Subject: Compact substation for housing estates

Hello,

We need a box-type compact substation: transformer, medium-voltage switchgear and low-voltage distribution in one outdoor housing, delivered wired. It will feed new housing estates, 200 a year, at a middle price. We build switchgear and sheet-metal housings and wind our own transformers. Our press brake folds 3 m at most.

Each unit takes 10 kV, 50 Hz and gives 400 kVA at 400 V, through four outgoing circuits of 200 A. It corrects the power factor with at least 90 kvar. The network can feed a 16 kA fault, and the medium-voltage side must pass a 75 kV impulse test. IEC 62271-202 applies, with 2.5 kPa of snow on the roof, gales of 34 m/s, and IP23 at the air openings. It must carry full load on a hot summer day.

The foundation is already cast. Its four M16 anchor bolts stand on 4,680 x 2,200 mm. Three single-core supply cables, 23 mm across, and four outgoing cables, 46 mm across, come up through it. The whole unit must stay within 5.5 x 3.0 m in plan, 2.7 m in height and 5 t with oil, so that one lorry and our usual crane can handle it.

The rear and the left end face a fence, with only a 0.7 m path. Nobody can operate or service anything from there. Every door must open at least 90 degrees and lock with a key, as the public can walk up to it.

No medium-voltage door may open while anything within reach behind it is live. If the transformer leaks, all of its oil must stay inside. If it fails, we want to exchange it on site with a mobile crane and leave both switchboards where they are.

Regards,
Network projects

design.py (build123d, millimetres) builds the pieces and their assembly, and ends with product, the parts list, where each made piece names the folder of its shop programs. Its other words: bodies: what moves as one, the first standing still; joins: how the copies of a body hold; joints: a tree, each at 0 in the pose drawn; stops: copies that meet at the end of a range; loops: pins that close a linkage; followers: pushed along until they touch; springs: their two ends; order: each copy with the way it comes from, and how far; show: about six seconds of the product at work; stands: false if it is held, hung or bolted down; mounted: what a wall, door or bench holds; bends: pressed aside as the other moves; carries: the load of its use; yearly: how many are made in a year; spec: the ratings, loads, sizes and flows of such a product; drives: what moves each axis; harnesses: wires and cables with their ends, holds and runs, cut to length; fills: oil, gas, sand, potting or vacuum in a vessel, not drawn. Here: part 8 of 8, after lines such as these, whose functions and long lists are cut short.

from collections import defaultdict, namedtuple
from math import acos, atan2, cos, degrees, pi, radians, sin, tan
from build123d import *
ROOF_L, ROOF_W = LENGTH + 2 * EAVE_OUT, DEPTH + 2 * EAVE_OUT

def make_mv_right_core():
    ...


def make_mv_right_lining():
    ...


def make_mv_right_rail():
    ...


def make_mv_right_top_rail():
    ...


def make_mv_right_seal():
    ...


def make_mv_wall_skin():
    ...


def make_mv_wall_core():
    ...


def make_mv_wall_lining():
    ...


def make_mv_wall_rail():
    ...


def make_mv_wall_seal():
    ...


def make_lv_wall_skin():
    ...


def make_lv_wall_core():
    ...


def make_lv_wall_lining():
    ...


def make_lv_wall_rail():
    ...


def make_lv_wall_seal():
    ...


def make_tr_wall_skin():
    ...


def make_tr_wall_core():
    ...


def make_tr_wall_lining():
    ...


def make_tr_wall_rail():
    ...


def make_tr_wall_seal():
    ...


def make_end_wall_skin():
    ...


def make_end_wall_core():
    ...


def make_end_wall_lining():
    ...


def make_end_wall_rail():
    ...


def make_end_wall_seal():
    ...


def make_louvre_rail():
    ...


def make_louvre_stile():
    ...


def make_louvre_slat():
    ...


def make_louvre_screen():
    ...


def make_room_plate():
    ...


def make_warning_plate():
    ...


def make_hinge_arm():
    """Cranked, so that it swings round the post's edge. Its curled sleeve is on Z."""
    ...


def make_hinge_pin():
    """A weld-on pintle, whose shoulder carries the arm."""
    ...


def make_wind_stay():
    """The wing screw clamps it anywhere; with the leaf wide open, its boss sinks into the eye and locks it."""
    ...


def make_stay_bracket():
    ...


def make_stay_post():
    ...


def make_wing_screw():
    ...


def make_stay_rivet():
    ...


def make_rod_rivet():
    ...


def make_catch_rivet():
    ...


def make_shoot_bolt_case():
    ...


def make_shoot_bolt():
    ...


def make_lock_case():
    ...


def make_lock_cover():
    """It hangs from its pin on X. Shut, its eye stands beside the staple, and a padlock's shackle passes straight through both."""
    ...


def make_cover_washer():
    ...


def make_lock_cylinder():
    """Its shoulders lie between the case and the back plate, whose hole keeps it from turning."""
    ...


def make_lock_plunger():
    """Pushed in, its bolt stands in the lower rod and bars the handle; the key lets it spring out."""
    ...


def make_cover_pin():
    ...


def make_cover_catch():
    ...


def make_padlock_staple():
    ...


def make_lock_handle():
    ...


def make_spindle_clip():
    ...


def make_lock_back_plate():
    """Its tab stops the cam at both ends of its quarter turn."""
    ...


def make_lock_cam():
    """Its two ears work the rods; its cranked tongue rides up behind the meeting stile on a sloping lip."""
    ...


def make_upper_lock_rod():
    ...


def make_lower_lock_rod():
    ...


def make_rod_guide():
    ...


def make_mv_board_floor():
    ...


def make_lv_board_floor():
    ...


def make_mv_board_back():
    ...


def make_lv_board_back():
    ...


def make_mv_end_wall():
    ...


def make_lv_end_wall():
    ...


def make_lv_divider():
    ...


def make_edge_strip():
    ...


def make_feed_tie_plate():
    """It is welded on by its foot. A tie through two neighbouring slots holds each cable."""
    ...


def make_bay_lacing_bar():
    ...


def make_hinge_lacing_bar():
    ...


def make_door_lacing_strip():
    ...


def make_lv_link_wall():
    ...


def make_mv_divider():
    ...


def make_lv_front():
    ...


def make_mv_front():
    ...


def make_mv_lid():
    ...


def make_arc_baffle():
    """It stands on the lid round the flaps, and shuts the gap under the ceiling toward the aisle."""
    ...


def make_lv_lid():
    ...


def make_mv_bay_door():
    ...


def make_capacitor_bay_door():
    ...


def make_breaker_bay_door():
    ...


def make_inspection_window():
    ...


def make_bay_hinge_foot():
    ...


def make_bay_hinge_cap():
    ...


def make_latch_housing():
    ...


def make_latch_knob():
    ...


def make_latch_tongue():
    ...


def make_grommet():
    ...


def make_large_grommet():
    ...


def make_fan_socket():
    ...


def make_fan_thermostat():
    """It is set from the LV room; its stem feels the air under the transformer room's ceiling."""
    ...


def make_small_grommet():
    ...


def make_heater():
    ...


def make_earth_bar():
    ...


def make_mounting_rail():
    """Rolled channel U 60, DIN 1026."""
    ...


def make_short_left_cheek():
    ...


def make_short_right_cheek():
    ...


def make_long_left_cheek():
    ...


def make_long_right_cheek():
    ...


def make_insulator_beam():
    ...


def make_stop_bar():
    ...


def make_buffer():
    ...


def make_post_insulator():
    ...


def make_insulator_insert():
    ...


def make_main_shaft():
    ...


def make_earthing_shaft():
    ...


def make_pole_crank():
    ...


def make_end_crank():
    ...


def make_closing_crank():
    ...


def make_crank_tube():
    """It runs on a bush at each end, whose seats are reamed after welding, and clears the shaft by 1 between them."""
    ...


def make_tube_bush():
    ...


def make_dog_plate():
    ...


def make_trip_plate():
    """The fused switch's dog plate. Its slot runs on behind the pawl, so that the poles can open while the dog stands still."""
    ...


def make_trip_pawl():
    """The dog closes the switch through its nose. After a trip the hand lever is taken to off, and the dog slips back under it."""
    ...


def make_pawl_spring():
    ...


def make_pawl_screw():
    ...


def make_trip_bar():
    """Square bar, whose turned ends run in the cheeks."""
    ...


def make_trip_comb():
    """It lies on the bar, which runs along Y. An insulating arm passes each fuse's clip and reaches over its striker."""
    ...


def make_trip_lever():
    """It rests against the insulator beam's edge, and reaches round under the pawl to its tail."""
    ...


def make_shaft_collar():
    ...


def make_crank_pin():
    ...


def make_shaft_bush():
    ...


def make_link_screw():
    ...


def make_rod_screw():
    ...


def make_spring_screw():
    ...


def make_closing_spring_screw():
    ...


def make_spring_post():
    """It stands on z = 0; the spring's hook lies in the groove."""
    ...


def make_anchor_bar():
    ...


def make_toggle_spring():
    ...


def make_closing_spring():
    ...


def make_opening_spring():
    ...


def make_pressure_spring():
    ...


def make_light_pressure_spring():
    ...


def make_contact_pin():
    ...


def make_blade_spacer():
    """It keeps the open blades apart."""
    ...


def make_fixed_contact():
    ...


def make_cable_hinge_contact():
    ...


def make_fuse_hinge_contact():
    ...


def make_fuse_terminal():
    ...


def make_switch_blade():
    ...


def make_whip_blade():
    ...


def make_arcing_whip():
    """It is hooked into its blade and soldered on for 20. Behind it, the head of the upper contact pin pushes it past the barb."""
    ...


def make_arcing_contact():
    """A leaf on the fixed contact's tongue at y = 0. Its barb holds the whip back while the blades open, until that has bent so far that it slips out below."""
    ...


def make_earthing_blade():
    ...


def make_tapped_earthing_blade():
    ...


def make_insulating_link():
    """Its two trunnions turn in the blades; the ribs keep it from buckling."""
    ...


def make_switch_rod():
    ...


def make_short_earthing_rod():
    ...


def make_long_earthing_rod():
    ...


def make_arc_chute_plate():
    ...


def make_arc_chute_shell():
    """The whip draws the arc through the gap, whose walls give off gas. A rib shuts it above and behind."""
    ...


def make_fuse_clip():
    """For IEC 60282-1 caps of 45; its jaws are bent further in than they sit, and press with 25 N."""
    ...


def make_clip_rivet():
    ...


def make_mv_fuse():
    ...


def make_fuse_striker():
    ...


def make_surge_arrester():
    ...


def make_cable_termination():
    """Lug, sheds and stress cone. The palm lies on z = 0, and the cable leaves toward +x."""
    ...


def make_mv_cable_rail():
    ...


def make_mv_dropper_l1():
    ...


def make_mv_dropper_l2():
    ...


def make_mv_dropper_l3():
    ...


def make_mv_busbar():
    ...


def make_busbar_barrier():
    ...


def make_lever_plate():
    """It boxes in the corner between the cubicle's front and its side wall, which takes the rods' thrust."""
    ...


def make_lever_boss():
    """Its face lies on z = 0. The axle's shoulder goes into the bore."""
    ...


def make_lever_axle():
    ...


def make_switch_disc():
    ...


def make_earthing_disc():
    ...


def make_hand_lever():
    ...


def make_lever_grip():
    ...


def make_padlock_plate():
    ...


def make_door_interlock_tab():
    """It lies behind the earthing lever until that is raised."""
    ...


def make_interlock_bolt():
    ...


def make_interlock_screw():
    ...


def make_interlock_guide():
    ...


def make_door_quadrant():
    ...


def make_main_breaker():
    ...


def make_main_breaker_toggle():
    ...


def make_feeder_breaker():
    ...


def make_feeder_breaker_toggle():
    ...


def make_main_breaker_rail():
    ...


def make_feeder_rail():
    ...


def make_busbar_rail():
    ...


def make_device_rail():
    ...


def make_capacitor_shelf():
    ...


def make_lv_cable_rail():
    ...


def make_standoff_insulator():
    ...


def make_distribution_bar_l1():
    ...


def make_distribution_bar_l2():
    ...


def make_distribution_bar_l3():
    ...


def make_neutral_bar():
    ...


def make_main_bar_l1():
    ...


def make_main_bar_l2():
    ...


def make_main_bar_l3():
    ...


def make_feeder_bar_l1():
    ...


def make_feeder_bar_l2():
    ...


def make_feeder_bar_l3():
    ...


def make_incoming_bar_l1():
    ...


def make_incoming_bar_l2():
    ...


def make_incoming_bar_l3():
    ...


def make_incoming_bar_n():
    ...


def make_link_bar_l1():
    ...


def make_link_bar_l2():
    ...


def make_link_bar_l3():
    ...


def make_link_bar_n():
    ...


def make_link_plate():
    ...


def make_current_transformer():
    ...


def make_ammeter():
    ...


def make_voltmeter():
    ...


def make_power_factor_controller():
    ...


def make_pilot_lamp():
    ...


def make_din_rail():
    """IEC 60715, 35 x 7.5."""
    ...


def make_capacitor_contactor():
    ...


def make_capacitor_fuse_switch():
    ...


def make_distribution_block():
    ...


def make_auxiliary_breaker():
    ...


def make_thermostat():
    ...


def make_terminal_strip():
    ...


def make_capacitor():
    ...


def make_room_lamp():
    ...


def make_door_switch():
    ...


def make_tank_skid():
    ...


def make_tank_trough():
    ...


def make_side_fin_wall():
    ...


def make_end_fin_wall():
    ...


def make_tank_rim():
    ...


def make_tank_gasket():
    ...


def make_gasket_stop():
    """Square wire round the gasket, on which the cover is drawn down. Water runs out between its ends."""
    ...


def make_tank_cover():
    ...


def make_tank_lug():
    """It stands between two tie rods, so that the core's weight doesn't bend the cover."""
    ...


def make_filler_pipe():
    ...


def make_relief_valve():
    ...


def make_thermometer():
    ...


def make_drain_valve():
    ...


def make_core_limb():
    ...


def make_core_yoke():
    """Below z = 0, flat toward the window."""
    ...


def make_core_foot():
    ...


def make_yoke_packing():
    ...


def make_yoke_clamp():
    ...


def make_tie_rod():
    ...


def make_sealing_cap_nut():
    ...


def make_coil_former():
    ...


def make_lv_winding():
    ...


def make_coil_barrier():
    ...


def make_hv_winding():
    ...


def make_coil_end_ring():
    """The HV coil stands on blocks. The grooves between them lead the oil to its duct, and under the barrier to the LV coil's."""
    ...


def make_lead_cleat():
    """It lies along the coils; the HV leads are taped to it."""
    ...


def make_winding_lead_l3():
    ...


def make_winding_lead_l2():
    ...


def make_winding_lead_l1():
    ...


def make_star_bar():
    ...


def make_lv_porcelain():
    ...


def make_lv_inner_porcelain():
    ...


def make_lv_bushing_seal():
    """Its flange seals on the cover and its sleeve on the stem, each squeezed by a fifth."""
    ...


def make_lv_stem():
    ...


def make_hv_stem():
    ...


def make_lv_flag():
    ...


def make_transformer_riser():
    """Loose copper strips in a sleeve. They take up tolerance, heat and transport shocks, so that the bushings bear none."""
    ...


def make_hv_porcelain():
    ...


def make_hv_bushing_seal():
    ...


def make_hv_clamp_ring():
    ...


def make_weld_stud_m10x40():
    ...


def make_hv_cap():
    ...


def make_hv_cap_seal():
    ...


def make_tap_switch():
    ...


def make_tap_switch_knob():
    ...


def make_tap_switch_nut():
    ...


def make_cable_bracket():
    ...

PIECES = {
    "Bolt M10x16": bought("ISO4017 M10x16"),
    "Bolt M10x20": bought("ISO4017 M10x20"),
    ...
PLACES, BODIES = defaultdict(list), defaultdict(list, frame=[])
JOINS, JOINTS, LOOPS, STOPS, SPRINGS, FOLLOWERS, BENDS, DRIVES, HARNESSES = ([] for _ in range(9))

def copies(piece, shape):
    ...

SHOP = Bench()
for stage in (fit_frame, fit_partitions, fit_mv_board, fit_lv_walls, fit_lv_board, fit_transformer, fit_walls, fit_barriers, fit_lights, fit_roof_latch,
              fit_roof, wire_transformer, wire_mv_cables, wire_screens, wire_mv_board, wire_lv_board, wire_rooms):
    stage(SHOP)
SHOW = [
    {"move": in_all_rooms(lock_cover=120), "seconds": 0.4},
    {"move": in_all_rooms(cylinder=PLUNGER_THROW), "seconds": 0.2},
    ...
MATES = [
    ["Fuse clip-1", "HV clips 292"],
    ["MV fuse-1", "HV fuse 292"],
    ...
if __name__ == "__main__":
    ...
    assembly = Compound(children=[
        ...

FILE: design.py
        *copies("MV right core", make_mv_right_core()),  # MV right core
        *copies("MV right lining", make_mv_right_lining()),  # MV right lining
        *copies("MV right rail", make_mv_right_rail()),  # MV right rail
        *copies("MV right top rail", make_mv_right_top_rail()),  # MV right top rail
        *copies("MV right seal", make_mv_right_seal()),  # MV right seal
        *copies("MV wall skin", make_mv_wall_skin()),  # MV wall skin
        *copies("MV wall core", make_mv_wall_core()),  # MV wall core
        *copies("MV wall lining", make_mv_wall_lining()),  # MV wall lining
        *copies("MV wall rail", make_mv_wall_rail()),  # MV wall rail
        *copies("MV wall seal", make_mv_wall_seal()),  # MV wall seal
        *copies("LV wall skin", make_lv_wall_skin()),  # LV wall skin
        *copies("LV wall core", make_lv_wall_core()),  # LV wall core
        *copies("LV wall lining", make_lv_wall_lining()),  # LV wall lining
        *copies("LV wall rail", make_lv_wall_rail()),  # LV wall rail
        *copies("LV wall seal", make_lv_wall_seal()),  # LV wall seal
        *copies("TR wall skin", make_tr_wall_skin()),  # TR wall skin
        *copies("TR wall core", make_tr_wall_core()),  # TR wall core
        *copies("TR wall lining", make_tr_wall_lining()),  # TR wall lining
        *copies("TR wall rail", make_tr_wall_rail()),  # TR wall rail
        *copies("TR wall seal", make_tr_wall_seal()),  # TR wall seal
        *copies("End wall skin", make_end_wall_skin()),  # End wall skin
        *copies("End wall core", make_end_wall_core()),  # End wall core
        *copies("End wall lining", make_end_wall_lining()),  # End wall lining
        *copies("End wall rail", make_end_wall_rail()),  # End wall rail
        *copies("End wall seal", make_end_wall_seal()),  # End wall seal
        *copies("Louvre rail", make_louvre_rail()),  # Louvre rail
        *copies("Louvre stile", make_louvre_stile()),  # Louvre stile
        *copies("Louvre slat", make_louvre_slat()),  # Louvre slat
        *copies("Louvre screen", make_louvre_screen()),  # Louvre screen
        *copies("Room plate", make_room_plate()),  # Room plate
        *copies("Warning plate", make_warning_plate()),  # Warning plate
        *copies("Hinge arm", make_hinge_arm()),  # Hinge arm
        *copies("Hinge pin", make_hinge_pin()),  # Hinge pin
        *copies("Wind stay", make_wind_stay()),  # Wind stay
        *copies("Stay bracket", make_stay_bracket()),  # Stay bracket
        *copies("Stay post", make_stay_post()),  # Stay post
        *copies("Wing screw", make_wing_screw()),  # Wing screw
        *copies("Stay rivet", make_stay_rivet()),  # Stay rivet
        *copies("Rod rivet", make_rod_rivet()),  # Rod rivet
        *copies("Catch rivet", make_catch_rivet()),  # Catch rivet
        *copies("Shoot bolt case", make_shoot_bolt_case()),  # Shoot bolt case
        *copies("Shoot bolt", make_shoot_bolt()),  # Shoot bolt
        *copies("Lock case", make_lock_case()),  # Lock case
        *copies("Lock cover", make_lock_cover()),  # Lock cover
        *copies("Cover pin", make_cover_pin()),  # Cover pin
        *copies("Cover washer", make_cover_washer()),  # Cover washer
        *copies("Cover catch", make_cover_catch()),  # Cover catch
        *copies("Padlock staple", make_padlock_staple()),  # Padlock staple
        *copies("Lock handle", make_lock_handle()),  # Lock handle
        *copies("Lock cylinder", make_lock_cylinder()),  # Lock cylinder
        *copies("Lock plunger", make_lock_plunger()),  # Lock plunger
        *copies("Spindle clip", make_spindle_clip()),  # Spindle clip
        *copies("Lock back plate", make_lock_back_plate()),  # Lock back plate
        *copies("Lock cam", make_lock_cam()),  # Lock cam
        *copies("Upper lock rod", make_upper_lock_rod()),  # Upper lock rod
        *copies("Lower lock rod", make_lower_lock_rod()),  # Lower lock rod
        *copies("Rod guide", make_rod_guide()),  # Rod guide
        *copies("MV board floor", make_mv_board_floor()),  # MV board floor
        *copies("LV board floor", make_lv_board_floor()),  # LV board floor
        *copies("MV board back", make_mv_board_back()),  # MV board back
        *copies("LV board back", make_lv_board_back()),  # LV board back
        *copies("MV end wall", make_mv_end_wall()),  # MV end wall
        *copies("LV end wall", make_lv_end_wall()),  # LV end wall
        *copies("LV divider", make_lv_divider()),  # LV divider
        *copies("LV link wall", make_lv_link_wall()),  # LV link wall
        *copies("MV divider", make_mv_divider()),  # MV divider
        *copies("LV front", make_lv_front()),  # LV front
        *copies("MV front", make_mv_front()),  # MV front
        *copies("MV lid", make_mv_lid()),  # MV lid
        *copies("Arc baffle", make_arc_baffle()),  # Arc baffle
        *copies("LV lid", make_lv_lid()),  # LV lid
        *copies("MV bay door", make_mv_bay_door()),  # MV bay door
        *copies("Capacitor bay door", make_capacitor_bay_door()),  # Capacitor bay door
        *copies("Breaker bay door", make_breaker_bay_door()),  # Breaker bay door
        *copies("Inspection window", make_inspection_window()),  # Inspection window
        *copies("Bay hinge foot", make_bay_hinge_foot()),  # Bay hinge foot
        *copies("Bay hinge cap", make_bay_hinge_cap()),  # Bay hinge cap
        *copies("Latch housing", make_latch_housing()),  # Latch housing
        *copies("Latch knob", make_latch_knob()),  # Latch knob
        *copies("Latch tongue", make_latch_tongue()),  # Latch tongue
        *copies("Grommet", make_grommet()),  # Grommet
        *copies("Large grommet", make_large_grommet()),  # Large grommet
        *copies("Small grommet", make_small_grommet()),  # Small grommet
        *copies("Fan socket", make_fan_socket()),  # Fan socket
        *copies("Fan thermostat", make_fan_thermostat()),  # Fan thermostat
        *copies("Edge strip", make_edge_strip()),  # Edge strip
        *copies("Feed tie plate", make_feed_tie_plate()),  # Feed tie plate
        *copies("Bay lacing bar", make_bay_lacing_bar()),  # Bay lacing bar
        *copies("Hinge lacing bar", make_hinge_lacing_bar()),  # Hinge lacing bar
        *copies("Door lacing strip", make_door_lacing_strip()),  # Door lacing strip
        *copies("Heater", make_heater()),  # Heater
        *copies("Earth bar", make_earth_bar()),  # Earth bar
        *copies("Mounting rail", make_mounting_rail()),  # Mounting rail
        *copies("Short left cheek", make_short_left_cheek()),  # Short left cheek
        *copies("Short right cheek", make_short_right_cheek()),  # Short right cheek
        *copies("Long left cheek", make_long_left_cheek()),  # Long left cheek
        *copies("Long right cheek", make_long_right_cheek()),  # Long right cheek
        *copies("Insulator beam", make_insulator_beam()),  # Insulator beam
        *copies("Stop bar", make_stop_bar()),  # Stop bar
        *copies("Buffer", make_buffer()),  # Buffer
        *copies("Post insulator", make_post_insulator()),  # Post insulator
        *copies("Insulator insert", make_insulator_insert()),  # Insulator insert
        *copies("Main shaft", make_main_shaft()),  # Main shaft
        *copies("Earthing shaft", make_earthing_shaft()),  # Earthing shaft
        *copies("Pole crank", make_pole_crank()),  # Pole crank
        *copies("End crank", make_end_crank()),  # End crank
        *copies("Crank tube", make_crank_tube()),  # Crank tube
        *copies("Tube bush", make_tube_bush()),  # Tube bush
        *copies("Dog plate", make_dog_plate()),  # Dog plate
        *copies("Trip plate", make_trip_plate()),  # Trip plate
        *copies("Trip pawl", make_trip_pawl()),  # Trip pawl
        *copies("Pawl spring", make_pawl_spring()),  # Pawl spring
        *copies("Pawl screw", make_pawl_screw()),  # Pawl screw
        *copies("Trip bar", make_trip_bar()),  # Trip bar
        *copies("Trip lever", make_trip_lever()),  # Trip lever
        *copies("Trip comb", make_trip_comb()),  # Trip comb
        *copies("Opening spring", make_opening_spring()),  # Opening spring
        *copies("Closing spring", make_closing_spring()),  # Closing spring
        *copies("Closing crank", make_closing_crank()),  # Closing crank
        *copies("Closing spring screw", make_closing_spring_screw()),  # Closing spring screw
        *copies("Anchor bar", make_anchor_bar()),  # Anchor bar
        *copies("Shaft collar", make_shaft_collar()),  # Shaft collar
        *copies("Crank pin", make_crank_pin()),  # Crank pin
        *copies("Shaft bush", make_shaft_bush()),  # Shaft bush
        *copies("Link screw", make_link_screw()),  # Link screw
        *copies("Rod screw", make_rod_screw()),  # Rod screw
        *copies("Spring screw", make_spring_screw()),  # Spring screw
        *copies("Spring post", make_spring_post()),  # Spring post
        *copies("Toggle spring", make_toggle_spring()),  # Toggle spring
        *copies("Pressure spring", make_pressure_spring()),  # Pressure spring
        *copies("Light pressure spring", make_light_pressure_spring()),  # Light pressure spring
        *copies("Contact pin", make_contact_pin()),  # Contact pin
        *copies("Blade spacer", make_blade_spacer()),  # Blade spacer
        *copies("Fixed contact", make_fixed_contact()),  # Fixed contact
        *copies("Cable hinge contact", make_cable_hinge_contact()),  # Cable hinge contact
        *copies("Fuse hinge contact", make_fuse_hinge_contact()),  # Fuse hinge contact
        *copies("Fuse terminal", make_fuse_terminal()),  # Fuse terminal
        *copies("Switch blade", make_switch_blade()),  # Switch blade
        *copies("Whip blade", make_whip_blade()),  # Whip blade
        *copies("Arcing whip", make_arcing_whip()),  # Arcing whip
        *copies("Arcing contact", make_arcing_contact()),  # Arcing contact
        *copies("Earthing blade", make_earthing_blade()),  # Earthing blade
        *copies("Tapped earthing blade", make_tapped_earthing_blade()),  # Tapped earthing blade
        *copies("Insulating link", make_insulating_link()),  # Insulating link
        *copies("Switch rod", make_switch_rod()),  # Switch rod
        *copies("Short earthing rod", make_short_earthing_rod()),  # Short earthing rod
        *copies("Long earthing rod", make_long_earthing_rod()),  # Long earthing rod
        *copies("Arc chute plate", make_arc_chute_plate()),  # Arc chute plate
        *copies("Arc chute shell", make_arc_chute_shell()),  # Arc chute shell
        *copies("Fuse clip", make_fuse_clip()),  # Fuse clip
        *copies("Clip rivet", make_clip_rivet()),  # Clip rivet
        *copies("MV fuse", make_mv_fuse()),  # MV fuse
        *copies("Fuse striker", make_fuse_striker()),  # Fuse striker
        *copies("Surge arrester", make_surge_arrester()),  # Surge arrester
        *copies("Cable termination", make_cable_termination()),  # Cable termination
        *copies("MV cable rail", make_mv_cable_rail()),  # MV cable rail
        *copies("MV dropper L1", make_mv_dropper_l1()),  # MV dropper L1
        *copies("MV dropper L2", make_mv_dropper_l2()),  # MV dropper L2
        *copies("MV dropper L3", make_mv_dropper_l3()),  # MV dropper L3
        *copies("MV busbar", make_mv_busbar()),  # MV busbar
        *copies("Busbar barrier", make_busbar_barrier()),  # Busbar barrier
        *copies("Lever plate", make_lever_plate()),  # Lever plate
        *copies("Lever boss", make_lever_boss()),  # Lever boss
        *copies("Lever axle", make_lever_axle()),  # Lever axle
        *copies("Switch disc", make_switch_disc()),  # Switch disc
        *copies("Earthing disc", make_earthing_disc()),  # Earthing disc
        *copies("Hand lever", make_hand_lever()),  # Hand lever
        *copies("Lever grip", make_lever_grip()),  # Lever grip
        *copies("Padlock plate", make_padlock_plate()),  # Padlock plate
        *copies("Door interlock tab", make_door_interlock_tab()),  # Door interlock tab
        *copies("Interlock bolt", make_interlock_bolt()),  # Interlock bolt
        *copies("Interlock screw", make_interlock_screw()),  # Interlock screw
        *copies("Interlock guide", make_interlock_guide()),  # Interlock guide
        *copies("Door quadrant", make_door_quadrant()),  # Door quadrant
        *copies("Main breaker", make_main_breaker()),  # Main breaker
        *copies("Main breaker toggle", make_main_breaker_toggle()),  # Main breaker toggle
        *copies("Feeder breaker", make_feeder_breaker()),  # Feeder breaker
        *copies("Feeder breaker toggle", make_feeder_breaker_toggle()),  # Feeder breaker toggle
        *copies("Main breaker rail", make_main_breaker_rail()),  # Main breaker rail
        *copies("Feeder rail", make_feeder_rail()),  # Feeder rail
        *copies("Busbar rail", make_busbar_rail()),  # Busbar rail
        *copies("Device rail", make_device_rail()),  # Device rail
        *copies("Capacitor shelf", make_capacitor_shelf()),  # Capacitor shelf
        *copies("LV cable rail", make_lv_cable_rail()),  # LV cable rail
        *copies("Standoff insulator", make_standoff_insulator()),  # Standoff insulator
        *copies("Distribution bar L1", make_distribution_bar_l1()),  # Distribution bar L1
        *copies("Distribution bar L2", make_distribution_bar_l2()),  # Distribution bar L2
        *copies("Distribution bar L3", make_distribution_bar_l3()),  # Distribution bar L3
        *copies("Neutral bar", make_neutral_bar()),  # Neutral bar
        *copies("Main bar L1", make_main_bar_l1()),  # Main bar L1
        *copies("Main bar L2", make_main_bar_l2()),  # Main bar L2
        *copies("Main bar L3", make_main_bar_l3()),  # Main bar L3

        *copies("Feeder bar L1", make_feeder_bar_l1()),  # Feeder bar L1
        *copies("Feeder bar L2", make_feeder_bar_l2()),  # Feeder bar L2
        *copies("Feeder bar L3", make_feeder_bar_l3()),  # Feeder bar L3
        *copies("Incoming bar L1", make_incoming_bar_l1()),  # Incoming bar L1
        *copies("Incoming bar L2", make_incoming_bar_l2()),  # Incoming bar L2
        *copies("Incoming bar L3", make_incoming_bar_l3()),  # Incoming bar L3
        *copies("Incoming bar N", make_incoming_bar_n()),  # Incoming bar N
        *copies("Link bar L1", make_link_bar_l1()),  # Link bar L1
        *copies("Link bar L2", make_link_bar_l2()),  # Link bar L2
        *copies("Link bar L3", make_link_bar_l3()),  # Link bar L3
        *copies("Link bar N", make_link_bar_n()),  # Link bar N
        *copies("Link plate", make_link_plate()),  # Link plate
        *copies("Current transformer", make_current_transformer()),  # Current transformer
        *copies("Ammeter", make_ammeter()),  # Ammeter
        *copies("Voltmeter", make_voltmeter()),  # Voltmeter
        *copies("Power factor controller", make_power_factor_controller()),  # Power factor controller
        *copies("Pilot lamp", make_pilot_lamp()),  # Pilot lamp
        *copies("DIN rail", make_din_rail()),  # DIN rail
        *copies("Capacitor contactor", make_capacitor_contactor()),  # Capacitor contactor
        *copies("Capacitor fuse switch", make_capacitor_fuse_switch()),  # Capacitor fuse switch
        *copies("Distribution block", make_distribution_block()),  # Distribution block
        *copies("Auxiliary breaker", make_auxiliary_breaker()),  # Auxiliary breaker
        *copies("Thermostat", make_thermostat()),  # Thermostat
        *copies("Terminal strip", make_terminal_strip()),  # Terminal strip
        *copies("Capacitor", make_capacitor()),  # Capacitor
        *copies("Room lamp", make_room_lamp()),  # Room lamp
        *copies("Door switch", make_door_switch()),  # Door switch
        *copies("Tank skid", make_tank_skid()),  # Tank skid
        *copies("Tank trough", make_tank_trough()),  # Tank trough
        *copies("Side fin wall", make_side_fin_wall()),  # Side fin wall
        *copies("End fin wall", make_end_fin_wall()),  # End fin wall
        *copies("Tank rim", make_tank_rim()),  # Tank rim
        *copies("Tank gasket", make_tank_gasket()),  # Tank gasket
        *copies("Gasket stop", make_gasket_stop()),  # Gasket stop
        *copies("Tank cover", make_tank_cover()),  # Tank cover
        *copies("Tank lug", make_tank_lug()),  # Tank lug
        *copies("Filler pipe", make_filler_pipe()),  # Filler pipe
        *copies("Relief valve", make_relief_valve()),  # Relief valve
        *copies("Thermometer", make_thermometer()),  # Thermometer
        *copies("Drain valve", make_drain_valve()),  # Drain valve
        *copies("Core limb", make_core_limb()),  # Core limb
        *copies("Core yoke", make_core_yoke()),  # Core yoke
        *copies("Core foot", make_core_foot()),  # Core foot
        *copies("Yoke packing", make_yoke_packing()),  # Yoke packing
        *copies("Yoke clamp", make_yoke_clamp()),  # Yoke clamp
        *copies("Tie rod", make_tie_rod()),  # Tie rod
        *copies("Sealing cap nut", make_sealing_cap_nut()),  # Sealing cap nut
        *copies("Coil former", make_coil_former()),  # Coil former
        *copies("LV winding", make_lv_winding()),  # LV winding
        *copies("Coil barrier", make_coil_barrier()),  # Coil barrier
        *copies("HV winding", make_hv_winding()),  # HV winding
        *copies("Coil end ring", make_coil_end_ring()),  # Coil end ring
        *copies("Lead cleat", make_lead_cleat()),  # Lead cleat
        *copies("Winding lead L3", make_winding_lead_l3()),  # Winding lead L3
        *copies("Winding lead L2", make_winding_lead_l2()),  # Winding lead L2
        *copies("Winding lead L1", make_winding_lead_l1()),  # Winding lead L1
        *copies("Star bar", make_star_bar()),  # Star bar
        *copies("LV porcelain", make_lv_porcelain()),  # LV porcelain
        *copies("LV inner porcelain", make_lv_inner_porcelain()),  # LV inner porcelain
        *copies("LV bushing seal", make_lv_bushing_seal()),  # LV bushing seal
        *copies("LV stem", make_lv_stem()),  # LV stem
        *copies("HV stem", make_hv_stem()),  # HV stem
        *copies("LV flag", make_lv_flag()),  # LV flag
        *copies("Transformer riser", make_transformer_riser()),  # Transformer riser
        *copies("HV porcelain", make_hv_porcelain()),  # HV porcelain
        *copies("HV bushing seal", make_hv_bushing_seal()),  # HV bushing seal
        *copies("HV clamp ring", make_hv_clamp_ring()),  # HV clamp ring
        *copies("Weld stud M10x40", make_weld_stud_m10x40()),  # Weld stud M10x40
        *copies("HV cap", make_hv_cap()),  # HV cap
        *copies("HV cap seal", make_hv_cap_seal()),  # HV cap seal
        *copies("Tap switch", make_tap_switch()),  # Tap switch
        *copies("Tap switch knob", make_tap_switch_knob()),  # Tap switch knob
        *copies("Tap switch nut", make_tap_switch_nut()),  # Tap switch nut
        *copies("Cable bracket", make_cable_bracket()),  # Cable bracket
    ])


product = {
    "name": "Box-type compact substation",
    "yearly": 200,
    "pieces": PIECES,
    "bodies": BODIES,
    "joins": JOINS,
    "joints": JOINTS,
    "loops": LOOPS,
    "stops": STOPS,
    "springs": SPRINGS,
    "followers": FOLLOWERS,
    "bends": BENDS,
    "drives": DRIVES,
    # 10 kV, 23 A, from the utility's cable: incomer switch, busbars, feeder switch, fuses, "MV cable L1" to "L3", transformer.
    # 400 V, 577 A, from the transformer: link bars, main breaker, distribution bars, feeder breakers; 146 A by "Capacitor feed" to four steps.
    # 230 V, 2 A, from the distribution block by "Auxiliary supply" to the auxiliary breakers, and from these:
    #   two fans, 0.4 A: "Rooms", the fan thermostat in the transformer room's air, "Fan supply", the socket, "Fans";
    #   two heaters, 0.9 A: the thermostat on the rail, then "Controls" (LV board) and "Rooms" (MV board);
    #   two lamps, 0.1 A: "Rooms", the door switches, "LV lamp" and "MV lamp";
    #   controller, contactors, meters and pilot lamps, 0.5 A, with the current transformers' 5 A: "Controls".
    # The switches' and doors' interlocks and the fuse trip are mechanical.
    "harnesses": HARNESSES,
    "order": SHOP.steps,
    "stands": False,
    "mounted": ["Base side rail-1", "Base side rail-2", "Base end rail-1", "Base end rail-2", *(f"Anchor lug-{n}" for n in (1, 2, 3, 4))],
    "show": SHOW,
    "fills": [{"in": "Tank trough-1", "of": "mineral oil", "litres": 280}],
    "carries": [{"on": ["Roof side sheet-1", "Roof side sheet-2", "Roof hip sheet-1", "Roof hip sheet-2"], "newtons": 33500}],  # 2.5 kPa, IEC 62271-202
    "spec": {"size": [ROOF_L, ROOF_W, None], "grams": 4400000, "volts": 10000, "amps": 23, "hz": 50, "ka": 16, "bil_kv": 75, "watts_lost": 5500,
             "cooling": "ONAN", "ip": "IP23", "mates": MATES},
}
